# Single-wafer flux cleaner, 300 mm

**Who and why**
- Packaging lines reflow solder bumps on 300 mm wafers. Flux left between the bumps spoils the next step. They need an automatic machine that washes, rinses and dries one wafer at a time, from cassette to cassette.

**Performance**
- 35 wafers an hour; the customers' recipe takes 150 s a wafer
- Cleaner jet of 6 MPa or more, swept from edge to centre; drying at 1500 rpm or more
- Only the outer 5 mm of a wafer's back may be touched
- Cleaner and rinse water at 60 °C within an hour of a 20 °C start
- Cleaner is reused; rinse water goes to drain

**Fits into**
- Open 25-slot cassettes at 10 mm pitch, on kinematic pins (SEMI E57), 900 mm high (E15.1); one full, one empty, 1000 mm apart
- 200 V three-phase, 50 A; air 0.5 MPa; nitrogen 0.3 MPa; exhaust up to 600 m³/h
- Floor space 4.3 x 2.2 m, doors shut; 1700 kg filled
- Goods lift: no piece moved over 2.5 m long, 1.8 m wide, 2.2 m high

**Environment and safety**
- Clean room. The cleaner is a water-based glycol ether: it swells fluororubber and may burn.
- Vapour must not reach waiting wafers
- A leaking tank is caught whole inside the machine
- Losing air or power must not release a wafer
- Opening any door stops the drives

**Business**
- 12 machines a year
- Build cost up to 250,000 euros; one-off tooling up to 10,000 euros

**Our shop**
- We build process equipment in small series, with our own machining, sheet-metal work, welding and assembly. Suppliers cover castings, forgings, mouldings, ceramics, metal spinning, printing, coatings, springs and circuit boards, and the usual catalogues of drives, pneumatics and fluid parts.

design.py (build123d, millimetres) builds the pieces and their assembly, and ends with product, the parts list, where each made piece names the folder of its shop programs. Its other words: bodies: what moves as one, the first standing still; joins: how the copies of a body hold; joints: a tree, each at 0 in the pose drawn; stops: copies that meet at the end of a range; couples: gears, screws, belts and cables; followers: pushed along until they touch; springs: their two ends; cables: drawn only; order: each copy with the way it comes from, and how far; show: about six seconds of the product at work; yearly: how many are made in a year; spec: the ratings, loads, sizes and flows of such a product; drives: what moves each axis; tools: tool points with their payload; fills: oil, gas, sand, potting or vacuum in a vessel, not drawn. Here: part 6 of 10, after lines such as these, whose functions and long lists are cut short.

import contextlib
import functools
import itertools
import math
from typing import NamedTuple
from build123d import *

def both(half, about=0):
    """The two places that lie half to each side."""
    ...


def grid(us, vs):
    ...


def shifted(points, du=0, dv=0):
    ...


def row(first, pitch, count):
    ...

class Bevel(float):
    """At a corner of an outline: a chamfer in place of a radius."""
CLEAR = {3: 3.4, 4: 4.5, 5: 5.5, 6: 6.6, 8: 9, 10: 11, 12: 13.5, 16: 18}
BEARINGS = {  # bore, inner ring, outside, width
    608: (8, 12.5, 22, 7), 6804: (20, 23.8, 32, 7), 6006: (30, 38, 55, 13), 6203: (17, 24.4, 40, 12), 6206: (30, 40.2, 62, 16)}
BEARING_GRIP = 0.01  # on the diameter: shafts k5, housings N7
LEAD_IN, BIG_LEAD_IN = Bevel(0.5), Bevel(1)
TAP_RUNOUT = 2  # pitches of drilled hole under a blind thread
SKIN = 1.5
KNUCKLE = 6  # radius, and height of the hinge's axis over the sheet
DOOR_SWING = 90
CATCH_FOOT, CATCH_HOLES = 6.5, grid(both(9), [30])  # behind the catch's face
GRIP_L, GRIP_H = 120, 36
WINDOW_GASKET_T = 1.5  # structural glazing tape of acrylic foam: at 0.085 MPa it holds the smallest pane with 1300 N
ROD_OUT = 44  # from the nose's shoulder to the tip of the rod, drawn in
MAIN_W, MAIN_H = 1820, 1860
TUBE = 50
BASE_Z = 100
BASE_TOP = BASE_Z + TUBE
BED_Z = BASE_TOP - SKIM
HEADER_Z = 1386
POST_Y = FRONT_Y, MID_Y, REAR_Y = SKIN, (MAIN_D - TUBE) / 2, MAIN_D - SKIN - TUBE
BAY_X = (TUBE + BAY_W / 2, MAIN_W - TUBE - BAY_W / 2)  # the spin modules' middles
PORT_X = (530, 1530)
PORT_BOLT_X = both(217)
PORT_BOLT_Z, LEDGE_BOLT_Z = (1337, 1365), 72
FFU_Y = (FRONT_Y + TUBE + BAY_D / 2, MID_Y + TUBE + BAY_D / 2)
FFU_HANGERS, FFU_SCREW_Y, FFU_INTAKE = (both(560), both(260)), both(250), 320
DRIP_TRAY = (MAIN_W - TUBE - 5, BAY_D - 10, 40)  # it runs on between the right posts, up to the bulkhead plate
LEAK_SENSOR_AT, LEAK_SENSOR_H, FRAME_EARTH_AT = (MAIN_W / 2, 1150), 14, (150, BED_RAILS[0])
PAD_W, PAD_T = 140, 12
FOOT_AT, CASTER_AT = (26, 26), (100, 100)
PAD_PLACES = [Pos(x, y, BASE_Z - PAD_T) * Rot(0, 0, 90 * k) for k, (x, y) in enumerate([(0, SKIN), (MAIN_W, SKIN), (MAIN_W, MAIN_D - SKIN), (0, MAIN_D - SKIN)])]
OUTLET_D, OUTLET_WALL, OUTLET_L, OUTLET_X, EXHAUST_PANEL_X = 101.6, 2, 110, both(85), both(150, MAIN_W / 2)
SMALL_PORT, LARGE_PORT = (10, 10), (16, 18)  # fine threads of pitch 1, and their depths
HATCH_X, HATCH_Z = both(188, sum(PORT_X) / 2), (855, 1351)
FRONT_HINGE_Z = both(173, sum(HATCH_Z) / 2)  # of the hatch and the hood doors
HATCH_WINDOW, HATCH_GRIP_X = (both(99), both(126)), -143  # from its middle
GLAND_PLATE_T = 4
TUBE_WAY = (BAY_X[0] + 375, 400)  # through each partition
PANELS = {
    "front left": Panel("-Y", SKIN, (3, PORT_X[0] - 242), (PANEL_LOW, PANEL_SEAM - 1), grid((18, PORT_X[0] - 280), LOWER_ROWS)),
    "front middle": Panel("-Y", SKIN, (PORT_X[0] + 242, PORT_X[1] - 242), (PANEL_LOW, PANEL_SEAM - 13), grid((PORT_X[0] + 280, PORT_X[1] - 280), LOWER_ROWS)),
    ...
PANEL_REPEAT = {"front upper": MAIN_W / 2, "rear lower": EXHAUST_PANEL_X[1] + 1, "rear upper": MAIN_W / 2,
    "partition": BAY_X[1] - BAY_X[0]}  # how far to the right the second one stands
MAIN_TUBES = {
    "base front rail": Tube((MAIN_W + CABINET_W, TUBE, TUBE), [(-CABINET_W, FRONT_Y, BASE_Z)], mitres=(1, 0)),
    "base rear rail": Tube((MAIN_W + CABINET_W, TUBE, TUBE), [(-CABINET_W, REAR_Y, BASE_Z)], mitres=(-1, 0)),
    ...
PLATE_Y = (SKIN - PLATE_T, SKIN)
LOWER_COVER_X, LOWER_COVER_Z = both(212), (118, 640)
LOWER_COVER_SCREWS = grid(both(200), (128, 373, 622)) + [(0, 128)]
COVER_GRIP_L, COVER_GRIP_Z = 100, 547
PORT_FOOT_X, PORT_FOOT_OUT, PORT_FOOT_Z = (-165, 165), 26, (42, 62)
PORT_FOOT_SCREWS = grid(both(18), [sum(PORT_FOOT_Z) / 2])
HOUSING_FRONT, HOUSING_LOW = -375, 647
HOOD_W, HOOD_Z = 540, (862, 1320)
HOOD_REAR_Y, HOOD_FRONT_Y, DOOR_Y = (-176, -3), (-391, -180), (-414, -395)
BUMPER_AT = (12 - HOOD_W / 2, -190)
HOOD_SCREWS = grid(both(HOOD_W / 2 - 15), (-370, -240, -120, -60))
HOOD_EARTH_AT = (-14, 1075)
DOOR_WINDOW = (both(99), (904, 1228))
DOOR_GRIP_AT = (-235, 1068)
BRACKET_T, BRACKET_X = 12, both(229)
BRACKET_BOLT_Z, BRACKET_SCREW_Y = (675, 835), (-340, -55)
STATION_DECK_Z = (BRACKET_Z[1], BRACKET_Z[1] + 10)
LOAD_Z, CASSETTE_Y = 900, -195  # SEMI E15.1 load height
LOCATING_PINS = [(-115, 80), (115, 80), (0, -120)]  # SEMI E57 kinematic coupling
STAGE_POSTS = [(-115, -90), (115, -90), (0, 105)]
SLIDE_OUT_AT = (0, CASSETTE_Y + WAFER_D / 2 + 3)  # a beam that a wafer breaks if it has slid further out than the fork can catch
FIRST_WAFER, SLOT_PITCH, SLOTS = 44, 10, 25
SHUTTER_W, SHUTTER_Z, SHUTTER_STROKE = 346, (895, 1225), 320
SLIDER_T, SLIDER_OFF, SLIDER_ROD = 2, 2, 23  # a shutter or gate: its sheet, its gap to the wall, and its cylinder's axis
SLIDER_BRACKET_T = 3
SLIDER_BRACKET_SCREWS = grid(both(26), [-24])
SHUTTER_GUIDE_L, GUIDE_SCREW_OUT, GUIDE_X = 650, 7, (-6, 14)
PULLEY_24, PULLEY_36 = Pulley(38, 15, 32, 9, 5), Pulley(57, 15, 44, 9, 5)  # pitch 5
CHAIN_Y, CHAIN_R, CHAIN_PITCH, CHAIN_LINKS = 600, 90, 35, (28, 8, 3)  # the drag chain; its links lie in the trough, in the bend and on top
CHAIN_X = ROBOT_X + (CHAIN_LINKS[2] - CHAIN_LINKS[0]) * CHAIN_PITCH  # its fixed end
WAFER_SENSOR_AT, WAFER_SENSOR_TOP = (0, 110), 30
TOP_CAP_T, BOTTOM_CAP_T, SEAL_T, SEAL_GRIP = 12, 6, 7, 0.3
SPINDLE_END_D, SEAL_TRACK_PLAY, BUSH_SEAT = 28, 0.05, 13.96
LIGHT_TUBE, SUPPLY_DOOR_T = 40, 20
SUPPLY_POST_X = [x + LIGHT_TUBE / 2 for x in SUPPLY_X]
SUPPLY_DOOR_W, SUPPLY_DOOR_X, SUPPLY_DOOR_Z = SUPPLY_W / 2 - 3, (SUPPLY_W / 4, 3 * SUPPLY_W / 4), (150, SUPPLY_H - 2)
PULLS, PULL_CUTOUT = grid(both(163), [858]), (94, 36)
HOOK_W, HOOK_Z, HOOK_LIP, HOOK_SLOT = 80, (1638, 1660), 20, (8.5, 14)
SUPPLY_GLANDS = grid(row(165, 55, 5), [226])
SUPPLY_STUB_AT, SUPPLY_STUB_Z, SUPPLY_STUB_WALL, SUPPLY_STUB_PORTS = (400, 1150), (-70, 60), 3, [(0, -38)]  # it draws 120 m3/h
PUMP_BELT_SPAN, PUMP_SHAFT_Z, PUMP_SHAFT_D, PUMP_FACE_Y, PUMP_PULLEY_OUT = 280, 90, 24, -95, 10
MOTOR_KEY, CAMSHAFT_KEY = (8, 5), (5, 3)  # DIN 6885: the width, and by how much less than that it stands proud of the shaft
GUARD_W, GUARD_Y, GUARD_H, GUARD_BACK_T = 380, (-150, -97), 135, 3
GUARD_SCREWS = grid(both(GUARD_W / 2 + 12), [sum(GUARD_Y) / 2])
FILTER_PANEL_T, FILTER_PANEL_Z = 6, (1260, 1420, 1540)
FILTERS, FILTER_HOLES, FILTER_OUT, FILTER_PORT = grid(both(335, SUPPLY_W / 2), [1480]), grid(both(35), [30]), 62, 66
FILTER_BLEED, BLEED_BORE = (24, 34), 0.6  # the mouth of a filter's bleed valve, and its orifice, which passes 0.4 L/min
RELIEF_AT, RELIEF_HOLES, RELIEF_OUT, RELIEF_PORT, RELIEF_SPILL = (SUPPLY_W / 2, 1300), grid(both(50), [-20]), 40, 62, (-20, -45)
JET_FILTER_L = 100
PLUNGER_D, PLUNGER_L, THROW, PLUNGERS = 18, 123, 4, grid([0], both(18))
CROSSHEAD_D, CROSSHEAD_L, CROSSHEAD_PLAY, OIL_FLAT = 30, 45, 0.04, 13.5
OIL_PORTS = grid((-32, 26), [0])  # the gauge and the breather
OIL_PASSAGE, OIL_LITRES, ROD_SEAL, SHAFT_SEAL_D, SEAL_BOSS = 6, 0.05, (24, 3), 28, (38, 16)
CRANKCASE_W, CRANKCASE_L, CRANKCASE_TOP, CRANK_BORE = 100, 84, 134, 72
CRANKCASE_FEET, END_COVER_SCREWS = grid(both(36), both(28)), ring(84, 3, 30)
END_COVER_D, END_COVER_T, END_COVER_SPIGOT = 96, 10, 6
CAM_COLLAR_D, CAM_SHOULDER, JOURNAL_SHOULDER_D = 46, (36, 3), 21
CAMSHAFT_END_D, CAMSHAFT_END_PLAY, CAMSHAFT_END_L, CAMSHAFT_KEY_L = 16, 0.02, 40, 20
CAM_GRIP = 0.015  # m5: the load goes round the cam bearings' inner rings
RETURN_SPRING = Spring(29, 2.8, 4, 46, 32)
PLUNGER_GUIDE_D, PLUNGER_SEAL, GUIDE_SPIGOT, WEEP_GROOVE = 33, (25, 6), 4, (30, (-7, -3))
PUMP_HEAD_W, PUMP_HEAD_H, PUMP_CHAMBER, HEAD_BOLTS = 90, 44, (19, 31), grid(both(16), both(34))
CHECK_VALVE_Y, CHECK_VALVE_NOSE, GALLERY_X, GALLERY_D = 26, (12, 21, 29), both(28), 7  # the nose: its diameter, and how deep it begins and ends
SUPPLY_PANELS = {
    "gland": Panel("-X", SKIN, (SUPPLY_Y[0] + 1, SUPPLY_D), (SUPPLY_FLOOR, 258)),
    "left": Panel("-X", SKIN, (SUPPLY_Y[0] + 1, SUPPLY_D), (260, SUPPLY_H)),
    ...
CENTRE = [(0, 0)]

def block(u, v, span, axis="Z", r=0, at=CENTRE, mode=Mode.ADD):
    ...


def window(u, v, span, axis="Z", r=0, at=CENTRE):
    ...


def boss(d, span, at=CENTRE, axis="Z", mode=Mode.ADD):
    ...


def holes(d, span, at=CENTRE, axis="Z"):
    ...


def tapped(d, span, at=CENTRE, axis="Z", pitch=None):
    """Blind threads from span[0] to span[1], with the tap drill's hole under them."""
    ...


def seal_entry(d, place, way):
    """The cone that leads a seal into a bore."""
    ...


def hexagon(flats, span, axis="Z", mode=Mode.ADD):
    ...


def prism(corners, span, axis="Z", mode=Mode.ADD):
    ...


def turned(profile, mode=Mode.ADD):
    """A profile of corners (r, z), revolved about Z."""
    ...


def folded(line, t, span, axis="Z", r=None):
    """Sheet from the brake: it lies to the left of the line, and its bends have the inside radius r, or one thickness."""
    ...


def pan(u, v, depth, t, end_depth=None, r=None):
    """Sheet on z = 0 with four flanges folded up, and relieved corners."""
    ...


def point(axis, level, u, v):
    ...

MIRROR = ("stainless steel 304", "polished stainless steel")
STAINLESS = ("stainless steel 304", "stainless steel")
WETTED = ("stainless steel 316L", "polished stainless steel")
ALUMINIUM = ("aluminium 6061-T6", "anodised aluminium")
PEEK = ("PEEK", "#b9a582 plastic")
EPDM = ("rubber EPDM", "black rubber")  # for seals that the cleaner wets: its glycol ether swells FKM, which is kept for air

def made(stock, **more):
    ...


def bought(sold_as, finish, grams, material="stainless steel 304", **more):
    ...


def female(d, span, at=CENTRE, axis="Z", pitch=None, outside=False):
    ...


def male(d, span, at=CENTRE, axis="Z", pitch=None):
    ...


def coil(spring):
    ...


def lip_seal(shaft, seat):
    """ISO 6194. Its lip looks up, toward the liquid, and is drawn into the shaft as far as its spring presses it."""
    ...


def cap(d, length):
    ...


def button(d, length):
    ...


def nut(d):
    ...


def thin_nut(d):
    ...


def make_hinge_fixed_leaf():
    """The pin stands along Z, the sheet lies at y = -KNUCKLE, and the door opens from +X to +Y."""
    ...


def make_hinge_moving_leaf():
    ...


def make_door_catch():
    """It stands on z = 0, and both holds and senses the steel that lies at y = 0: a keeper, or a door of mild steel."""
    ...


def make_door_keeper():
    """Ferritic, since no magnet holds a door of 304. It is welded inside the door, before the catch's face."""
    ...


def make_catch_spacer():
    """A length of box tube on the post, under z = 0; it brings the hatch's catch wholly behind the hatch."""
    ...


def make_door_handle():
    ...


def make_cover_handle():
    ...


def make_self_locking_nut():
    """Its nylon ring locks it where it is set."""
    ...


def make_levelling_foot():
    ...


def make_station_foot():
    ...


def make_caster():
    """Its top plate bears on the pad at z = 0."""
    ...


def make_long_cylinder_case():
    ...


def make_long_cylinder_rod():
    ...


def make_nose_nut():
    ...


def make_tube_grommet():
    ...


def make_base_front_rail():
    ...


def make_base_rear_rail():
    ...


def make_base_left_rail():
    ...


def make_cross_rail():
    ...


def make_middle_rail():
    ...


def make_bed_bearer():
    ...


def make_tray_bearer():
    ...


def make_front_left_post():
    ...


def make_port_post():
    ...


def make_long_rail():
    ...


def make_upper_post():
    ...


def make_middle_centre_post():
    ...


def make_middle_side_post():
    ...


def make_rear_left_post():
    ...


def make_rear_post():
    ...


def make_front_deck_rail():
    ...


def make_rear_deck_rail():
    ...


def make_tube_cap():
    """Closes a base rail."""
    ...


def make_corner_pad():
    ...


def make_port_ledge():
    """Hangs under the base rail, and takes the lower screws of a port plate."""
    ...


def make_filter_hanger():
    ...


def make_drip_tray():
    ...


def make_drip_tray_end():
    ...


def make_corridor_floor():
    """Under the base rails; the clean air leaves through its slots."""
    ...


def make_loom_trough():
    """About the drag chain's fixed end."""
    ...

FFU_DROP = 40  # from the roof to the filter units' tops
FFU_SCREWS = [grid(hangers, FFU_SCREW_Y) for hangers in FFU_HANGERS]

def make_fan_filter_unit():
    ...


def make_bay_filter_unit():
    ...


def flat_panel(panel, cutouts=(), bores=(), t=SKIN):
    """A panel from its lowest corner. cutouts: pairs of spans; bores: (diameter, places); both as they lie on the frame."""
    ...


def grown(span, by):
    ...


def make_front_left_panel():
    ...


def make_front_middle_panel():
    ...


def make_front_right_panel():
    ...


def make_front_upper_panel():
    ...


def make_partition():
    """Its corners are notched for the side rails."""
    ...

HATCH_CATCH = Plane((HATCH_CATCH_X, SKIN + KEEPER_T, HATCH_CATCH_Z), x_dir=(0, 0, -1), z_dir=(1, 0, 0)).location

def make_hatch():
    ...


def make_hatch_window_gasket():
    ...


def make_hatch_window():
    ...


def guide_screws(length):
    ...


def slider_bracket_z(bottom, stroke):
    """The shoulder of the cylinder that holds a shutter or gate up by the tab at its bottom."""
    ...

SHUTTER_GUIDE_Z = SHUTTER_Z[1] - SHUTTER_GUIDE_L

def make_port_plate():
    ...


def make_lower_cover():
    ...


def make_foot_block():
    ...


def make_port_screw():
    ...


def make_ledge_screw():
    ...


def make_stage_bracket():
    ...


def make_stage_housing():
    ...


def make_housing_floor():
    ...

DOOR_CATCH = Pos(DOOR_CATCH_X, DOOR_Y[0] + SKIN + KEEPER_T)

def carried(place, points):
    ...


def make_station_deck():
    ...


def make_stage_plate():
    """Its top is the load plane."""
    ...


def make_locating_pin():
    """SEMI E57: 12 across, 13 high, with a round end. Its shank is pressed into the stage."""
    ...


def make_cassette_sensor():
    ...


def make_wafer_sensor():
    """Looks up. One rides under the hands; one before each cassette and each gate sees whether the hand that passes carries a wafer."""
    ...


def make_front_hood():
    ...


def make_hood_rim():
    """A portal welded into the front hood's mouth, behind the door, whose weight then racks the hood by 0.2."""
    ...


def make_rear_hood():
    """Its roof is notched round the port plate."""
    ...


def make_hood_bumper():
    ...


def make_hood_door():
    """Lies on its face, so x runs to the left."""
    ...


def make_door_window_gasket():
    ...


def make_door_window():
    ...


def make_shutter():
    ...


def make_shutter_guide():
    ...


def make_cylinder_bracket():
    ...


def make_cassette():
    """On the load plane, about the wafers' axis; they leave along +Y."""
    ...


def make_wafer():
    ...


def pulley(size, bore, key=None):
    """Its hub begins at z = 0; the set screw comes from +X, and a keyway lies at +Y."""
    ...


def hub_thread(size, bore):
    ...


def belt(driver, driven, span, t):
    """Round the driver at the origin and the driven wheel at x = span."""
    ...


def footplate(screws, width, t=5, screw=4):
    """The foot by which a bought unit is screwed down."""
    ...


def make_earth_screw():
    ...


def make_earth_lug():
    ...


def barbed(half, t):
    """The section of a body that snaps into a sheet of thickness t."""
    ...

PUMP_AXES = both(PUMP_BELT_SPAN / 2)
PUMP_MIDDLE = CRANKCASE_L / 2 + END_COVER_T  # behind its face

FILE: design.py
@bought("timing pulley 36 teeth, pitch 5, bore 24 with keyway", "aluminium", 125, ALUMINIUM[0], threads=hub_thread(PULLEY_36, PUMP_SHAFT_D))
def make_pump_motor_pulley():
    return pulley(PULLEY_36, PUMP_SHAFT_D, MOTOR_KEY)


@bought("timing pulley 36 teeth, pitch 5, bore 16 with keyway", "aluminium", 140, ALUMINIUM[0], threads=hub_thread(PULLEY_36, CAMSHAFT_END_D))
def make_pump_pulley():
    return pulley(PULLEY_36, CAMSHAFT_END_D, CAMSHAFT_KEY)


@bought("timing belt 740 x 15, pitch 5", "black rubber", 40, "rubber CR")
def make_pump_belt():
    return belt(PULLEY_36, PULLEY_36, PUMP_BELT_SPAN, 2.4)


@made(STAINLESS)
def make_belt_guard():
    half = GUARD_W / 2
    with BuildPart() as guard:
        folded([(-half - 22, 0), (-half, 0), (-half, GUARD_H), (half, GUARD_H), (half, 0), (half + 22, 0)], SKIN, GUARD_Y, "Y")
        folded([(GUARD_Y[0] + 1, GUARD_H + SKIN), (GUARD_Y[0] - 2 * SKIN, GUARD_H + SKIN), (GUARD_Y[0] - 2 * SKIN, 3)], SKIN, both(half - 2), "X")
        holes(CLEAR[4], (0, SKIN), GUARD_SCREWS)
    return guard.part


@made(STAINLESS)
def make_guard_back():
    """Welded to the bed; it shuts the belt's guard toward motor and pump."""
    span = (GUARD_Y[1] - GUARD_BACK_T, GUARD_Y[1])
    half, top = GUARD_W / 2 - 0.5, GUARD_H - 0.5
    with BuildPart() as back:
        prism([(-half, 0), (half, 0), (half, top, 3), (-half, top, 3)], span, "Y")
        holes(SEAL_BOSS[0] + 2, span, grid(PUMP_AXES, [PUMP_SHAFT_Z]), "Y")
    return back.part


FILTER_PANEL_UNITS = ((FILTER_HOLES, FILTERS), (RELIEF_HOLES, [RELIEF_AT]))
FILTER_PANEL_TAPS = [screw for pattern, places in FILTER_PANEL_UNITS for place in places for screw in shifted(pattern, *place)]


@made(STAINLESS)
def make_filter_panel():
    """A bar from post to post for the filters, with a tongue for the relief valve."""
    span, (left, right), (near, far), (tip, low, high) = (-FILTER_PANEL_T, 0), SUPPLY_POST_X, both(80, RELIEF_AT[0]), FILTER_PANEL_Z
    with BuildPart() as panel:
        prism([(left, low, 6), (near, low, 20), (near, tip, 6), (far, tip, 6), (far, low, 20), (right, low, 6), (right, high, 6), (left, high, 6)], span, "Y")
        holes(6, span, FILTER_PANEL_TAPS, "Y")
    return panel.part


@bought("cartridge filter 10 inch, 0.5 micron, in a 316L housing for tube 12 with bracket and bleed valve", "polished stainless steel", 3200, "stainless steel 316")
def make_liquid_filter():
    """The bleed valve sits on the clean side and takes tube 8. The water's stays open; the cleaner's only vents a new cartridge."""
    axis, (mouth, level) = [(0, FILTER_OUT)], FILTER_BLEED
    with BuildPart() as housing:
        block(both(45), (-20, 42), (0, 5), r=4)
        block(both(20), both(15), (5, 30))
        boss(96, both(20), axis, "Y")
        boss(80, (-310, -20), axis, "Y")
        boss(18, both(FILTER_PORT), axis, "X")
        boss(14, (0, level + 14), axis, "Y")
        boss(12, (0, mouth), [(level, FILTER_OUT)], "X")
        holes(8, both(FILTER_PORT), axis, "X")
        holes(5, (-3, mouth), [(level, FILTER_OUT)], "X")
        holes(BLEED_BORE, (0, level), axis, "Y")
        holes(CLEAR[6], (0, 5), FILTER_HOLES)
    return housing.part


RELIEF_TAP = (-RELIEF_PORT, SMALL_PORT[1] - RELIEF_PORT)


@bought("relief valve block 8 MPa with pressure gauge and pulsation damper", "stainless steel", 2600, "stainless steel 316",
    threads=female(16, RELIEF_TAP, [(0, RELIEF_OUT)], "X", 1))
def make_relief_valve():
    spill_x, spill_y = RELIEF_SPILL
    with BuildPart() as valve:
        footplate(RELIEF_HOLES, 56, screw=6)
        block(both(40), both(22), (5, 60))
        boss(14, (spill_y, 60), [(spill_x, RELIEF_OUT)], "Y")
        boss(63, (26, 56), [(spill_x, 85)])
        boss(30, (60, 115), [(18, 0)])
        boss(14, both(RELIEF_PORT), [(0, RELIEF_OUT)], "X")
        boss(26, (-RELIEF_PORT, 0), [(0, RELIEF_OUT)], "X")
        holes(16, RELIEF_TAP, [(0, RELIEF_OUT)], "X")
        holes(6, both(RELIEF_PORT), [(0, RELIEF_OUT)], "X")
        holes(6, (spill_y, 0), [(spill_x, RELIEF_OUT)], "Y")
    return valve.part


@bought("in-line filter 2 micron, pleated 316L element, 20 MPa, 10 L/min, M16x1", "stainless steel", 480, "stainless steel 316L", threads=male(16, (0, -9), pitch=1))
def make_jet_filter():
    """Keeps what the pump's seals shed off the wafer. It follows the relief valve, which so still guards the pump if it clogs."""
    with BuildPart() as housing:
        turned([(0, -9), (8, -9), (8, 0), (19, 0), (19, JET_FILTER_L - 20, 4), (7, JET_FILTER_L - 20), (7, JET_FILTER_L), (0, JET_FILTER_L)])
        hexagon(41, (0, 16))
        holes(6, (-9, JET_FILTER_L))
    return housing.part


GLAND_PLATE_TAPS = shifted(SUPPLY_GLANDS, -SUPPLY_PANELS["gland"].u[0], -SUPPLY_PANELS["gland"].v[0])


@made(MIRROR, threads=female(32, (-GLAND_PLATE_T, 0), GLAND_PLATE_TAPS, "X", 1.5))
def make_supply_gland_plate():
    return flat_panel(SUPPLY_PANELS["gland"], bores=[(32, SUPPLY_GLANDS)], t=GLAND_PLATE_T)


@made(MIRROR)
def make_supply_left_panel():
    return flat_panel(SUPPLY_PANELS["left"])


@made(MIRROR)
def make_supply_right_panel():
    return flat_panel(SUPPLY_PANELS["right"])


@made(MIRROR)
def make_supply_rear_panel():
    vents = [(both(90, x), both(4, z)) for x, z in grid(SUPPLY_DOOR_X, row(300, 20, 8))]  # the room's air comes in at 1.4 m/s
    return flat_panel(SUPPLY_PANELS["rear"], cutouts=vents, bores=[(OUTLET_D + 0.2, [SUPPLY_STUB_AT])])


@made(MIRROR)
def make_supply_roof():
    return flat_panel(SUPPLY_PANELS["roof"])


@made(MIRROR)
def make_supply_door():
    """Lies on its face. The slot in its top flange goes over a hook, which also keeps it from sliding sideways."""
    with BuildPart() as door:
        pan(both(SUPPLY_DOOR_W / 2), SUPPLY_DOOR_Z, SUPPLY_DOOR_T, SKIN)
        window(both(PULL_CUTOUT[0] / 2), both(PULL_CUTOUT[1] / 2), (0, SKIN), at=PULLS)
        window(both(HOOK_W / 2 + 1), HOOK_SLOT, (SUPPLY_DOOR_Z[1] - SKIN, SUPPLY_DOOR_Z[1]), "Y", r=1)
    return door.part


@bought("snap-in recessed pull 106 x 48", "black plastic", 28, "ABS")
def make_recessed_pull():
    wide, high = (size / 2 - 0.05 for size in PULL_CUTOUT)
    with BuildPart() as pull:
        block(both(wide + 6), both(high + 6), (0, 2.5), r=3)
        prism(barbed(high, SKIN), both(wide), "X")
        window(both(wide - 2), both(high - 2), (-14, 2.5), r=3)
    return pull.part


# ======================================================================================================================
# Pressure pump: two cams, half a turn apart, each lift a plunger by the outer ring of an open ball bearing that dips in oil
# ======================================================================================================================
CAM_FACE = BEARINGS[6206][2] / 2
SPRING_SEAT = CAM_FACE + CROSSHEAD_L
OIL_TAP = (CRANKCASE_W / 2, CRANKCASE_W / 2 - SMALL_PORT[1])
GUIDE_L = CRANKCASE_TOP - SPRING_SEAT - RETURN_SPRING.fitted
CAM_SEAT = both(BEARINGS[6206][3] / 2, PLUNGERS[1][1])
CAM_ROOT = CAM_SEAT[0] - CAM_SHOULDER[1]
JOURNAL = (CRANKCASE_L / 2 - END_COVER_SPIGOT, CRANKCASE_L / 2 - END_COVER_SPIGOT + BEARINGS[6203][3])
COVER_HOLLOW = BEARINGS[6203][3] - END_COVER_SPIGOT + 1  # it clears the bearing's inner ring
KEY_SEAT = Plane((0, CAMSHAFT_END_D / 2 - CAMSHAFT_KEY[1], PUMP_MIDDLE + 23), x_dir=(0, 0, 1), z_dir=(0, 1, 0))


@made(ALUMINIUM, threads=female(10, OIL_TAP, OIL_PORTS, "X", 1))
def make_crankcase():
    """Holds the oil and guides the crossheads. What leaks past a plunger's seals leaves by a weep hole between them."""
    span, top = both(CRANKCASE_L / 2), CRANKCASE_TOP
    with BuildPart() as case:
        block(both(CRANKCASE_W / 2), (-PUMP_SHAFT_Z, top), span, r=4)
        holes(CRANK_BORE, span)
        holes(CROSSHEAD_D, (0, top), PLUNGERS, "Y")
        tapped(10, OIL_TAP, OIL_PORTS, "X", 1)
        holes(OIL_PASSAGE, (0, CRANKCASE_W / 2), OIL_PORTS, "X")
        holes(PLUNGER_GUIDE_D, (top - GUIDE_L, top), PLUNGERS, "Y")
        holes(4, (0, CRANKCASE_W / 2), shifted(PLUNGERS, top + sum(WEEP_GROOVE[1]) / 2), "X")
        tapped(6, (top, top - 18), HEAD_BOLTS, "Y")
        tapped(8, (-PUMP_SHAFT_Z, 16 - PUMP_SHAFT_Z), CRANKCASE_FEET, "Y")
        for end, inward in zip(span, (1, -1)):
            tapped(5, (end, end + inward * 14), END_COVER_SCREWS)
    return case.part


def crank_cover(outer):
    """Lies on the crankcase at z = 0, on flange sealant, and carries a main bearing; its shoulder bears on the outer ring only. outer: its outside, from the rim inward."""
    _, _, outside, width = BEARINGS[6203]
    seat, spigot, rim, floor = (outside - BEARING_GRIP) / 2, CRANK_BORE / 2 - 0.02, END_COVER_D / 2, width - END_COVER_SPIGOT
    with BuildPart() as cover:
        turned([(seat, -END_COVER_SPIGOT, LEAD_IN), (spigot, -END_COVER_SPIGOT, BIG_LEAD_IN), (spigot, 0), (rim, 0), (rim, END_COVER_T, LEAD_IN), *outer,
            (outer[-1][0], COVER_HOLLOW), (seat - 2.5, COVER_HOLLOW), (seat - 2.5, floor), (seat, floor)])
        holes(CLEAR[5], (0, END_COVER_T), END_COVER_SCREWS)
        holes(9, (END_COVER_T - 5.5, END_COVER_T), END_COVER_SCREWS)
    return cover.part


@made(ALUMINIUM)
def make_end_cover():
    """On the pulley's side; its boss holds the camshaft's seal."""
    rim, top, seat = SEAL_BOSS[0] / 2, SEAL_BOSS[1], SHAFT_SEAL_D / 2
    return crank_cover([(rim, END_COVER_T, 1), (rim, top, LEAD_IN), (seat, top, LEAD_IN), (seat, top - SEAL_T), (seat - 3, top - SEAL_T)])


@made(ALUMINIUM)
def make_blind_cover():
    return crank_cover([(0, END_COVER_T)])


@bought("rotary shaft seal 16x28x7, NBR", "black rubber", 6, "rubber NBR")
def make_camshaft_seal():
    return lip_seal(CAMSHAFT_END_D, SHAFT_SEAL_D)


@bought("elbow oil gauge M10x1 with filler cap and drain cock", "nickel", 70, "brass CW617N", threads=male(10, (0, -8), pitch=1))
def make_oil_gauge():
    """Its glass rises along X."""
    out, tube = 20, (-8, 32)
    with BuildPart() as gauge:
        boss(10, (-8, out))
        hexagon(14, (0, 6))
        for d, span in ((14, tube), (17, (tube[1], tube[1] + 10)), (8, (tube[0] - 14, tube[0]))):
            boss(d, span, [(0, out)], "X")
        holes(OIL_PASSAGE, (-8, out))
        holes(9, grown(tube, -3), [(0, out)], "X")
    return gauge.part


@bought("breather plug M10x1 with splash baffle and mist filter", "nickel", 14, "brass CW617N", threads=male(10, (0, -8), pitch=1))
def make_breather_plug():
    with BuildPart() as plug:
        boss(10, (-8, 0))
        hexagon(14, (0, 6))
        boss(13, (6, 14))
        holes(OIL_PASSAGE, (-8, 10))
    return plug.part


def camshaft_core(collar):
    """What is round about the journals; the collar reaches so far to each side."""
    journal, shoulder, end = (BEARINGS[6203][0] + BEARING_GRIP) / 2, JOURNAL_SHOULDER_D / 2, (CAMSHAFT_END_D - CAMSHAFT_END_PLAY) / 2
    (near, far), tip = JOURNAL, PUMP_MIDDLE + CAMSHAFT_END_L
    with BuildPart(mode=Mode.PRIVATE) as core:
        turned([(0, -far), (journal, -far, LEAD_IN), (journal, -near), (shoulder, -near), (shoulder, near), (journal, near), (journal, far), (end, far + 1.5),
            (end, tip, BIG_LEAD_IN), (0, tip)])
        boss(CAM_COLLAR_D, both(collar))
    return core.part


def cam_lobe():
    """A bearing's seat and shoulder, about their own axis."""
    seat, flange = (BEARINGS[6206][0] + CAM_GRIP) / 2, CAM_SHOULDER[0] / 2
    with BuildPart(mode=Mode.PRIVATE) as lobe:
        turned([(0, CAM_ROOT), (flange, CAM_ROOT), (flange, CAM_SEAT[0]), (seat, CAM_SEAT[0]), (seat, CAM_SEAT[1], Bevel(0.4)), (0, CAM_SEAT[1])])
    return lobe.part


@made(("alloy steel 42CrMo4", "blackened steel"))
def make_camshaft():
    """Each cam's bearing goes on over the journal and its shoulder."""
    core, lobe = camshaft_core(CAM_ROOT), cam_lobe()
    with BuildPart() as shaft:
        add(core)
        with Locations(Pos(THROW, 0), Rot(0, 180, 0) * Pos(THROW, 0)):
            add(lobe)
        with BuildSketch(KEY_SEAT):
            SlotOverall(CAMSHAFT_KEY_L, CAMSHAFT_KEY[0])
        extrude(amount=CAMSHAFT_KEY[0], mode=Mode.SUBTRACT)
    return shaft.part


@bought("parallel key DIN 6885 A 5x5x20", "steel", 3.7, "steel C45")
def make_camshaft_key():
    with BuildPart() as key:
        with BuildSketch():
            SlotOverall(CAMSHAFT_KEY_L, CAMSHAFT_KEY[0])
        extrude(amount=CAMSHAFT_KEY[0])
    return key.part


@made(("stainless steel 440C", "polished stainless steel"))
def make_plunger():
    """Hardened and ground, in one piece with its crosshead, which rides on the cam's bearing and seats the spring. Oil and air pass by the flat."""
    slide, stem = (CROSSHEAD_D - CROSSHEAD_PLAY) / 2, (PLUNGER_D - SEAL_TRACK_PLAY) / 2
    with BuildPart() as plunger:
        turned([(0, 0), (slide, 0, LEAD_IN), (slide, CROSSHEAD_L, LEAD_IN), (stem, CROSSHEAD_L, 1), (stem, PLUNGER_L - 3), (stem - 1, PLUNGER_L), (0, PLUNGER_L)])
        window(both(CROSSHEAD_D / 2), (OIL_FLAT, CROSSHEAD_D), (0, CROSSHEAD_L))
    return plunger.part


@made(STAINLESS)
def make_return_spring():
    """75 N with the plunger down and 135 N with it up, where its inertia takes 52."""
    return coil(RETURN_SPRING)


@made(PEEK)
def make_plunger_guide():
    """The head lies on it at z = 0; its spigot centres the head, and backs the seal. The oil seal lies in its foot, three strokes further down."""
    bore, body, spigot = PLUNGER_D / 2, PLUNGER_GUIDE_D / 2 - 0.03, PLUNGER_SEAL[0] / 2 - 0.03
    root, (low, high) = WEEP_GROOVE[0] / 2, WEEP_GROOVE[1]
    with BuildPart() as guide:
        turned([(bore, -GUIDE_L), (body, -GUIDE_L, LEAD_IN), (body, low), (root, low), (root, high), (body, high), (body, 0), (spigot, 0),
            (spigot, GUIDE_SPIGOT, LEAD_IN), (bore, GUIDE_SPIGOT)])
        holes(ROD_SEAL[0], (-GUIDE_L, ROD_SEAL[1] - GUIDE_L))
        holes(3, (0, body), [(0, (low + high) / 2)], "X")
    return guide.part


@bought("metal-cased oil scraper seal 18x24x3, NBR", "black rubber", 2, "rubber NBR")
def make_plunger_oil_seal():
    """Its lip looks down, toward the oil."""
    lip, rim, t = (PLUNGER_D - SEAL_GRIP) / 2, (ROD_SEAL[0] + SEAL_GRIP) / 2, ROD_SEAL[1]
    with BuildPart() as seal:
        turned([(lip, 0.3), (lip + 1, 0.3), (lip + 1.8, t - 1), (rim - 1, t - 1), (rim - 1, 0), (rim, 0), (rim, t, LEAD_IN), (lip + 1, t), (lip, 0.9)])
    return seal.part


@bought("spring-energised rod seal 18x25x6, EPDM and fabric, 25 MPa", "black rubber", 1.5, EPDM[0])
def make_plunger_seal():
    """Its lips look up, toward the pressure, and are drawn into plunger and seat as far as they are pressed."""
    inner, outer, t = PLUNGER_D / 2, PLUNGER_SEAL[0] / 2, PLUNGER_SEAL[1]
    with BuildPart() as seal:
        turned([(inner, 0), (outer, 0), (outer + SEAL_GRIP, t - 1), (outer - 0.8, t), (outer - 1.5, t / 2), (inner + 1.5, t / 2), (inner + 0.8, t),
            (inner - SEAL_GRIP, t - 1)])
    return seal.part


CHECK_VALVES = shifted(PLUNGERS, CHECK_VALVE_Y)
CHECK_VALVE_TAPS = [(side * PUMP_HEAD_W / 2, side * (PUMP_HEAD_W / 2 - CHECK_VALVE_NOSE[1] + TAP_RUNOUT)) for side in (-1, 1)]
GALLERIES, GALLERY_TAP = grid(GALLERY_X, [CHECK_VALVE_Y]), (-CRANKCASE_L / 2, SMALL_PORT[1] - CRANKCASE_L / 2)


@made(WETTED, threads=[thread for span in CHECK_VALVE_TAPS for thread in female(16, span, CHECK_VALVES, "X", 1)] + female(10, GALLERY_TAP, GALLERIES, pitch=1))
def make_pump_head():
    """Lies on the crankcase at y = 0. Each chamber has a check valve to either side; the gallery at -X feeds both, and the one at +X collects from both."""
    (nose_d, _, nose_end), half = CHECK_VALVE_NOSE, PUMP_HEAD_W / 2
    with BuildPart() as head:
        block(both(half), (0, PUMP_HEAD_H), both(CRANKCASE_L / 2))
        holes(CLEAR[6], (0, PUMP_HEAD_H), HEAD_BOLTS, "Y")
        holes(PLUNGER_SEAL[0], (0, GUIDE_SPIGOT + PLUNGER_SEAL[1]), PLUNGERS, "Y")
        for x, z in PLUNGERS:
            seal_entry(PLUNGER_SEAL[0], (x, 0, z), (0, 1, 0))
        holes(PUMP_CHAMBER[0], (0, PUMP_CHAMBER[1]), PLUNGERS, "Y")
        holes(GALLERY_D, both(half), CHECK_VALVES, "X")
        for side, thread in zip((-1, 1), CHECK_VALVE_TAPS):
            tapped(16, thread, CHECK_VALVES, "X", 1)
            holes(nose_d, (side * half, side * (half - nose_end - 1)), CHECK_VALVES, "X")
        tapped(10, GALLERY_TAP, GALLERIES, pitch=1)
        holes(GALLERY_D, (GALLERY_TAP[0], PLUNGERS[1][1]), GALLERIES)
    return head.part


def check_valve():
    """A screw-in cartridge with seals on its nose and under its head; the ball and its spring lie between nose and waist."""
    nose_d, nose_start, nose_end = CHECK_VALVE_NOSE
    waist = GALLERY_X[1] - PUMP_HEAD_W / 2
    with BuildPart() as valve:
        turned([(0, -nose_end), (nose_d / 2, -nose_end, LEAD_IN), (nose_d / 2, -nose_start), (5, -nose_start), (5, -10), (8, -10), (8, 0), (0, 0)])
        hexagon(22, (0, 8))
        holes(6, (-nose_end, waist + 3))
        holes(5, both(nose_d), [(0, waist)], "X")
    return valve.part


@bought("check valve cartridge M16x1, free from side to nose, 20 MPa", "stainless steel", 45, "stainless steel 316", threads=male(16, (0, -10), pitch=1))
def make_suction_valve():
    return check_valve()


@bought("check valve cartridge M16x1, free from nose to side, 20 MPa", "stainless steel", 45, "stainless steel 316", threads=male(16, (0, -10), pitch=1))
def make_delivery_valve():
    return check_valve()


# ======================================================================================================================
# Putting it together
# ======================================================================================================================
PLACES = {}  # piece: where each of its copies stands
BODIES = {"frame": []}
JOINS, JOINTS, STOPS, COUPLES, FOLLOWERS, SPRINGS, DRIVES, TOOLS, CABLES, FLOWS = ([] for _ in range(10))
WAYS = {"+X": (1, 0, 0), "-X": (-1, 0, 0), "+Y": (0, 1, 0), "-Y": (0, -1, 0), "+Z": (0, 0, 1), "-Z": (0, 0, -1)}
ACROSS = {"+X": (0, 1, 0), "-X": (0, -1, 0), "+Y": (-1, 0, 0), "-Y": (1, 0, 0), "+Z": (1, 0, 0), "-Z": (1, 0, 0)}
HERE = Location()


def on(face, level, places=CENTRE):
    """Places on a face: a piece's Z points out of it and, on an upright face, its Y points up."""
    return [Plane(point(face, level, *p), x_dir=ACROSS[face], z_dir=WAYS[face]).location for p in places]


def opposite(face):
    return "+-"[face[0] == "+"] + face[1]


def join(copies, others, how):
    JOINS.extend([a, b, how] for a in copies for b in others)


def join_pairs(copies, others, how):
    JOINS.extend([a, b, how] for a, b in zip(copies, others))


class Bench:
    """A sub-assembly: where its origin lies in the machine, the body that it belongs to, and its steps of assembly."""

    def __init__(self, name, place=HERE, body="frame", steps=None):
        self.name, self.place, self.body, self.steps = name, place, body, [] if steps is None else steps

    def at(self, place=HERE, body=None):
        """The same sub-assembly, seen from another origin or for another body."""
        return Bench(self.name, self.place * place, body or self.body, self.steps)

    def aside(self, name, place=HERE, body=None):
        """A sub-assembly that is built aside and fitted later."""
        return Bench(name, self.place * place, body or self.body)

    def spot(self, x=0, y=0, z=0):
        return [round(a, 4) for a in (self.place * Pos(x, y, z)).position]

    def way(self, way):
        return [round(a, 7) for a in (self.place * Pos(*WAYS.get(way, way))).position - self.place.position]

    def via(self, way, x=0, y=0, z=0):
        """A place that a cable or hose passes, and the way that it runs there."""
        return [self.body, self.spot(x, y, z), self.way(way)]

    def step(self, names, come, travel):
        """come: the way that it comes from, or a list of moves from its place outward."""
        names = list(names)
        if come == "wound":
            self.steps.append({"put": names, "in_place": come})
        elif isinstance(come, list):
            self.steps.append({"put": names, "path": [self.way(move) for move in come]})
        elif any("put" in step for step in self.steps):
            self.steps.append({"put": names, "from": self.way(come), "travel": travel})
        else:
            self.steps.append({"put": names})

    def copy(self, maker, places=HERE, body=None):
        copies, names = PLACES.setdefault(maker.piece, []), []
        for place in places if isinstance(places, list) else [places]:
            copies.append(self.place * place)
            names.append(f"{maker.piece}-{len(copies)}")
        BODIES.setdefault(body or self.body, []).extend(names)
        return names

    def put(self, maker, places=HERE, come="+Z", travel=60, body=None):
        names = self.copy(maker, places, body)
        self.step(names, come, travel)
        return names

    def mount(self, maker, face, level, places=CENTRE, travel=None, body=None):
        """Screws, nuts and fittings, which go straight onto a face."""
        length = maker.args[-1] + 8 if isinstance(maker, functools.partial) else 60
        return self.put(maker, on(face, level, places), face, travel or length, body)

    def unit(self, fixed, moving, place=HERE, come="+Z", travel=60, body=None, out=HERE):
        """The fixed and the moving part of a bought unit; body is the moving part's."""
        names = self.copy(fixed, place) + self.copy(moving, place * out, body)
        self.step(names, come, travel)
        return names

    def fit(self, other, come="+Z", travel=60):
        self.steps.append({"group": other.name, "steps": other.steps})
        self.step(["@" + other.name], come, travel)

    def joint(self, name, kind, axis, span=None, at=(0, 0, 0), **more):
        """A joint that moves the body of the same name."""
        JOINTS.append({"name": name, "type": kind, "on": self.body, "moves": name, "at": self.spot(*at), "axis": self.way(axis),
            **({"range": list(span)} if span else {}), **more})


def drive(joint, by, rated, peak, speed, **more):
    DRIVES.append({"joint": joint, "by": by, "rated": rated, "peak": peak, "speed": speed, **more})


def stop(joint, at, between):
    STOPS.append({"joint": joint, "at": at, "between": between})


def hang(bench, name, door, post, hinges, shut, come):
    """Welds a door's hinges on. Each place has its Z along the pin and its X toward the door. shut: its keeper and its catch."""
    for place in hinges:
        leaves = bench.unit(make_hinge_fixed_leaf, make_hinge_moving_leaf, place, come, 20, name)
        join_pairs(leaves, post + door, "weld")
    bench.at(hinges[0]).joint(name, "hinge", "+Z", (0, DOOR_SWING), holds_by="hand")  # open, it stays where it is left; shut, its magnet catch holds it
    stop(name, 0, shut)
    stop(name, DOOR_SWING, leaves)


def fit_catch(bench, place, screw):
    foot = bench.at(place)
    catch = foot.put(make_door_catch)
    foot.mount(screw, "+Z", CATCH_FOOT, CATCH_HOLES, 60)
    return catch


def fit_keeper(bench, place, door):
    """The place is that of its catch."""
    keeper = bench.at(place).put(make_door_keeper, come="+Y")
    join(keeper, door, "weld")
    return keeper


def fit_earth_screw(bench, place):
    """In a tapped hole of its own; the wire leaves along the place's X."""
    spot = bench.at(place)
    spot.put(make_earth_lug)
    spot.mount(make_earth_screw, "+Z", 1)

def fit_handle(bench, maker, screw, length, place, t=SKIN):
    """A bow handle on a sheet whose face lies at the place."""
    face = bench.at(place)
    face.put(maker)
    face.mount(screw, "-Z", -t, grid([0], both(length / 2)))


def fit_window(inside, door, gasket, pane, opening):
    """Bonded into a door which lies on its face, so that nothing marks the mirror."""
    tape = inside.put(gasket, Pos(0, 0, SKIN))
    join(tape, door + inside.put(pane, Pos(0, 0, SKIN + WINDOW_GASKET_T)), "glue")


def fit_through(bench, maker, lock, face, level, places, t=SKIN, travel=30):
    """Fittings through a sheet whose outer face lies at that level, with their lock nuts."""
    names = bench.mount(maker, face, level, places, travel)
    bench.mount(lock, opposite(face), level - t * sum(WAYS[face]), places, travel)
    return names


def panel_place(panel):
    return Pos(*point(panel.faces, panel.level, panel.u[0], panel.v[0]))


def screw_panel(bench, panel):
    bench.mount(button(4, 8), panel.faces, panel.level + SKIN * sum(WAYS[panel.faces]), panel.screws, 100)


def fit_panel(bench, maker, panel):
    names = bench.put(maker, panel_place(panel), panel.faces, 120)
    screw_panel(bench, panel)
    return names


def weld_panel(bench, maker, panel, members, come=None):
    sheet = bench.put(maker, panel_place(panel), come or panel.faces, 120)
    join(sheet, members, "weld")
    return sheet


@contextlib.contextmanager
def fitted_out(bench, maker, panel):
    """A panel that gets its fittings before it goes on."""
    sheet = bench.aside(maker.piece.lower())
    sheet.put(maker, panel_place(panel))
    yield sheet
    bench.fit(sheet, panel.faces, 120)
    screw_panel(bench, panel)


def weld_tubes(bench, tubes, makers, standing, up_to=MAIN_H):
    """Sets the members into the jig one by one, up to a level, and welds each to those of standing that it butts on.

    The second of a mitred pair lies end for end."""
    for maker in makers:
        tube = tubes[maker.piece.lower()]
        for k, corner in enumerate(tube.corners):
            if corner[2] > up_to or f"{maker.piece}-{k + 1}" in standing:
                continue
            turn = Pos(*tube.size[:2]) * Rot(0, 0, 180) if k in tube.turned or k and any(tube.mitres) else HERE
            [name] = bench.put(maker, Pos(*corner) * turn)
            box = [(a, a + size) for a, size in zip(corner, tube.size)]
            join([name], touching(box, standing), "weld")
            standing[name] = box


def touching(box, standing):
    """The members that share a face with the box."""
    laps = {name: sorted(min(a[1], b[1]) - max(a[0], b[0]) for a, b in zip(box, other)) for name, other in standing.items()}
    return [name for name, lap in laps.items() if lap[0] > -0.01 and lap[1] > 5]


def fit_tray(bench, maker, end, size, place, bearers):
    """A tray is welded tight on the bench, then onto its bearers."""
    tray = bench.aside(maker.piece.lower(), place)
    body = tray.put(maker)
    join(tray.put(end, [Pos(x, 0) for x in both((size[0] - SKIN) / 2)], travel=size[2] + 10), body, "weld")
    bench.fit(tray)
    join(body, bearers, "weld")
    return body


def fit_supports(bench, places, foot_at, caster_at, trails):
    """A caster and a levelling foot under each pad."""
    under = BASE_Z - PAD_T
    for place, trail in zip(places, trails):
        [caster, foot] = carried(place, [caster_at, foot_at])
        bench.put(make_caster, Pos(*caster, under) * Rot(0, 0, trail), "-Z")
        bench.put(make_levelling_foot, Pos(*foot), "-Z")


def fit_slider(bench, name, plate, guide, cylinder, width, bottom, guide_z, guide_l, stroke):
    """A shutter or gate with its guides and cylinder, on a wall that faces +Y at y = 0."""
    bench.put(guide, [Pos(width / 2, 0, guide_z), Pos(-width / 2, 0, guide_z + guide_l) * Rot(0, 180, 0)], "+Y")
    bench.mount(button(4, 16), "+Y", 8, shifted(grid(both(width / 2 + GUIDE_SCREW_OUT), guide_screws(guide_l)), 0, guide_z))
    shoulder = slider_bracket_z(bottom, stroke)
    bench.put(make_cylinder_bracket, Pos(0, 0, shoulder), "+Y")
    bench.mount(button(4, 10), "+Y", SLIDER_BRACKET_T, shifted(SLIDER_BRACKET_SCREWS, 0, shoulder))
    axis = bench.at(Pos(0, SLIDER_ROD))
    ram = axis.unit(*cylinder, Pos(0, 0, shoulder), "-Z", stroke + ROD_OUT + 10, name, Pos(0, 0, stroke))
    axis.put(make_nose_nut, Pos(0, 0, shoulder + SLIDER_BRACKET_T), travel=stroke + ROD_OUT)
    axis.mount(thin_nut(8), "+Z", bottom - 4, travel=20, body=name)
    bench.put(plate, Pos(0, 0, bottom), travel=guide_z + guide_l - bottom + 10, body=name)
    axis.mount(thin_nut(8), "+Z", bottom + SLIDER_T, body=name)
    axis.joint(name, "slide", "-Z", (0, stroke), (0, 0, bottom))
    stop(name, 0, ram)
    stop(name, stroke, ram)
    drive(name, ram, 130, 157, 300, brake=True)  # bore 20 at 0.5 MPa: pulling, pushing


machine = Bench("machine")
main_tubes = {}
FRAME_EARTH = Pos(*FRAME_EARTH_AT, BED_Z) * Rot(0, 0, 180)


def build_main_frame():
    weld_tubes(machine, MAIN_TUBES, [make_base_front_rail, make_base_left_rail, make_cross_rail, make_base_rear_rail, make_middle_rail,
        make_bed_bearer, make_tray_bearer], main_tubes, BASE_Z)
    caps = machine.mount(make_tube_cap, "+X", MAIN_W - 3, grid([y + TUBE / 2 for y in POST_Y[::2]], [BASE_Z + TUBE / 2]))
    join_pairs(caps, ["Base front rail-1", "Base rear rail-1"], "weld")
    for place in PAD_PLACES:
        xs, ys = (sorted(span) for span in zip(*carried(place, [(0, 0), (PAD_W, PAD_W)])))
        join(machine.put(make_corner_pad, place, "-Z"), touching([xs, ys, (0, BASE_Z)], main_tubes), "weld")
    join(machine.put(make_port_ledge, [Pos(x, SKIN, BASE_Z) for x in PORT_X], "-Z"), ["Base front rail-1"], "weld")
    join(machine.put(make_corridor_floor, Pos(0, 0, BASE_Z), "-Z"), ["Base front rail-1", "Middle rail-1"], "weld")
    join(machine.put(make_loom_trough, Pos(CHAIN_X, CHAIN_Y, BASE_Z)), ["Corridor floor-1"], "weld")
    fit_tray(machine, make_drip_tray, make_drip_tray_end, DRIP_TRAY, Pos(MAIN_W - DRIP_TRAY[0] / 2, FFU_Y[1], BASE_TOP), ["Tray bearer-1", "Tray bearer-2"])
    weld_tubes(machine, MAIN_TUBES, [
        make_front_left_post, make_port_post, make_long_rail, make_upper_post,
        make_middle_side_post, make_middle_centre_post, make_rear_left_post, make_rear_post, make_front_deck_rail, make_rear_deck_rail], main_tubes, HEADER_Z + TUBE)
    join(machine.put(make_catch_spacer, HATCH_CATCH, "-Y"), ["Port post-3"], "weld")
    build_partitions()
    weld_tubes(machine, MAIN_TUBES, [make_long_rail, make_cross_rail, make_middle_rail], main_tubes)
    for y, places, rail in zip(FFU_Y, FFU_HANGERS, ("Long rail-2", "Long rail-3")):
        hangers = machine.put(make_filter_hanger, [Pos(MAIN_W / 2 + x, y, MAIN_H - SKIN - FFU_DROP) for x in places])
        join(hangers, [rail, "Middle rail-2"], "weld")
    fit_supports(machine, PAD_PLACES, FOOT_AT, CASTER_AT, (0, 180, 180, 0))
    fit_earth_screw(machine, FRAME_EARTH)


def build_filter_units():
    ways_out = [(1600, 0, 0)], [(BAY_X[1] - MAIN_W / 2, 0, 0), (0, 900, 0)]
    for maker, y, screws, out in zip((make_fan_filter_unit, make_bay_filter_unit), FFU_Y, FFU_SCREWS, ways_out):
        ceiling = machine.at(Pos(MAIN_W / 2, y, MAIN_H - SKIN - FFU_DROP))
        ceiling.put(maker, come=[(0, 0, -60), *out])
        ceiling.mount(cap(6, 20), "+Z", 6, screws)


def build_station(number, slots):
    """slots: those of its cassette that hold wafers."""
    station = machine.aside(f"station {number}", Pos(PORT_X[number - 1], 0, 0))
    station.put(make_port_plate)
    station.put(make_stage_bracket, [Pos(x, 0, 0) for x in BRACKET_X], "-Y")
    station.mount(cap(6, 25), "+Y", PLATE_Y[1] - 7, grid(BRACKET_X, BRACKET_BOLT_Z))
    deck_low, deck_top = STATION_DECK_Z
    station.put(make_station_deck, Pos(0, 0, deck_low))
    station.mount(cap(5, 20), "+Z", deck_top, grid(BRACKET_X, BRACKET_SCREW_Y))

    stage = station.at(Pos(0, CASSETTE_Y))
    table = stage.aside(f"stage {number}", Pos(0, 0, LOAD_Z))
    plate = table.put(make_stage_plate)
    pins = table.mount(make_locating_pin, "+Z", 0, LOCATING_PINS)
    join(pins, plate, "press")
    stage.fit(table)
    stage.mount(cap(6, 30), "+Z", LOAD_Z - 6.5, STAGE_POSTS)
    stage.put(make_cassette_sensor, Pos(0, 0, LOAD_Z + 1), "-Z")
    station.mount(make_wafer_sensor, "+Z", deck_top + WAFER_SENSOR_TOP, [SLIDE_OUT_AT])
    lot = stage.aside(f"cassette {number}", Pos(0, 0, LOAD_Z), f"cassette {number}")
    cassette = lot.put(make_cassette)
    for slot in slots:
        join(lot.put(make_wafer, Pos(0, 0, FIRST_WAFER + SLOT_PITCH * slot), "+Y", 300), cassette, "rests")
    stage.fit(lot)
    stage.joint(lot.body, "slide", "+Z", (0, 20), (0, 0, LOAD_Z), lifts_off=True)

    back = station.at(Pos(0, PLATE_Y[1]))
    fit_slider(back, f"shutter {number}", make_shutter, make_shutter_guide, (make_long_cylinder_case, make_long_cylinder_rod), SHUTTER_W, SHUTTER_Z[0],
        SHUTTER_GUIDE_Z, SHUTTER_GUIDE_L, SHUTTER_STROKE)

    catch = fit_catch(station, Pos(0, 0, deck_top) * DOOR_CATCH, button(4, 16))
    housing = station.aside(f"stage housing {number}")
    join(housing.put(make_stage_housing), housing.put(make_housing_floor, Pos(0, 0, HOUSING_LOW), "-Z"), "weld")
    station.fit(housing, "-Y", 380)
    station.mount(button(4, 10), "-Z", HOUSING_LOW, grid(BRACKET_X, BRACKET_SCREW_Y))

    rear = station.aside(f"rear hood {number}")
    rear.put(make_rear_hood)
    fit_through(rear, button(4, 8), make_self_locking_nut, "-X", -HOOD_W / 2, [HOOD_EARTH_AT])
    station.fit(rear, "-Y", 420)

    name = f"hood door {number}"
    front = station.aside(f"front hood {number}")
    shell = front.put(make_front_hood)
    join(front.put(make_hood_rim, Pos(0, HOOD_FRONT_Y[0]), "-Y"), shell, "weld")
    leaf, [inside] = front.aside(name, body=name), on("+Y", DOOR_Y[0])
    door = leaf.put(make_hood_door, inside)
    keeper = fit_keeper(leaf, Pos(0, 0, deck_top) * DOOR_CATCH, door)
    fit_handle(leaf, make_door_handle, button(4, 10), GRIP_L, on("-Y", DOOR_Y[0], [DOOR_GRIP_AT])[0])
    front.fit(leaf, "-Y")
    hinges = [Plane((HOOD_W / 2 + KNUCKLE, (DOOR_Y[1] + HOOD_FRONT_Y[0]) / 2, z), x_dir=(0, -1, 0), z_dir=(0, 0, 1)).location for z in FRONT_HINGE_Z]
    hang(front, name, door, shell, hinges, keeper + catch, "+X")
    fit_window(front.at(inside, name), door, make_door_window_gasket, make_door_window, DOOR_WINDOW)
    station.fit(front, "-Y", 260)
    station.mount(button(4, 8), "-Z", HOOD_Z[0], HOOD_SCREWS)
    for face, level in zip(("-Z", "+Z"), HOOD_Z):
        join(station.mount(make_hood_bumper, face, level, [BUMPER_AT]), shell, "glue")

    cover = station.aside(f"lower cover {number}")
    cover.put(make_lower_cover, Pos(LOWER_COVER_X[0], PLATE_Y[0], LOWER_COVER_Z[0]))
    fit_handle(cover, make_cover_handle, button(4, 8), COVER_GRIP_L, on("-Y", PLATE_Y[0] - SKIN, [(0, COVER_GRIP_Z)])[0])
    station.fit(cover, "-Y")
    station.mount(button(4, 8), "-Y", PLATE_Y[0] - SKIN, LOWER_COVER_SCREWS)
    foot = station.at(Pos(PORT_FOOT_X[number - 1], PLATE_Y[0]))
    foot.put(make_foot_block, Pos(0, 0, PORT_FOOT_Z[0]), "-Y")
    foot.mount(cap(6, 40), "-Y", -28, PORT_FOOT_SCREWS)
    foot.put(make_station_foot, Pos(0, -PORT_FOOT_OUT), "-Z", 100)
    foot.mount(nut(12), "+Z", PORT_FOOT_Z[1], [(0, -PORT_FOOT_OUT)], 80)

    machine.fit(station, "-Y", 100)
    for maker, levels in ((make_port_screw, PORT_BOLT_Z), (make_ledge_screw, [LEDGE_BOLT_Z])):
        machine.mount(maker, "-Y", PLATE_Y[0], shifted(grid(PORT_BOLT_X, levels), PORT_X[number - 1]), 90)


def build_front():
    for maker, key in ((make_front_left_panel, "front left"), (make_front_right_panel, "front right")):
        fit_panel(machine, maker, PANELS[key])
    for x in (0, PANEL_REPEAT["front upper"]):
        fit_panel(machine.at(Pos(x, 0, 0)), make_front_upper_panel, PANELS["front upper"])
    catch = fit_catch(machine, HATCH_CATCH, button(4, 10))
    middle = machine.aside("hatch panel")
    panel = middle.put(make_front_middle_panel, panel_place(PANELS["front middle"]))
    leaf = middle.at(Pos(sum(HATCH_X) / 2, 0, sum(HATCH_Z) / 2), "hatch")
    hatch = leaf.put(make_hatch, come="-Y")
    hinges = [Plane((HATCH_X[1] + 2, -KNUCKLE, z), x_dir=(-1, 0, 0), z_dir=(0, 0, 1)).location for z in FRONT_HINGE_Z]
    hang(middle, "hatch", hatch, panel, hinges, fit_keeper(middle.at(body="hatch"), HATCH_CATCH, hatch) + catch, "-Y")
    fit_window(leaf.at(on("+Y", 0)[0]), hatch, make_hatch_window_gasket, make_hatch_window, HATCH_WINDOW)
    fit_handle(leaf, make_door_handle, button(4, 10), GRIP_L, on("-Y", 0, [(HATCH_GRIP_X, 0)])[0])
    machine.fit(middle, "-Y")
    screw_panel(machine, PANELS["front middle"])


def build_partitions():
    """They are welded in, to keep the wet bay's vapour from the robot."""
    for k, x in enumerate((0, PANEL_REPEAT["partition"]), 1):
        bay, posts = machine.at(Pos(x, 0, 0)), [f"Middle side post-{k}", "Middle centre post-1"]
        sheet = weld_panel(bay, make_partition, PANELS["partition"], posts, [(0, -10, 0), (0, 0, MAIN_H)])
        join(bay.mount(make_tube_grommet, "-Y", MID_Y - SKIN, [TUBE_WAY]), sheet, "snap")
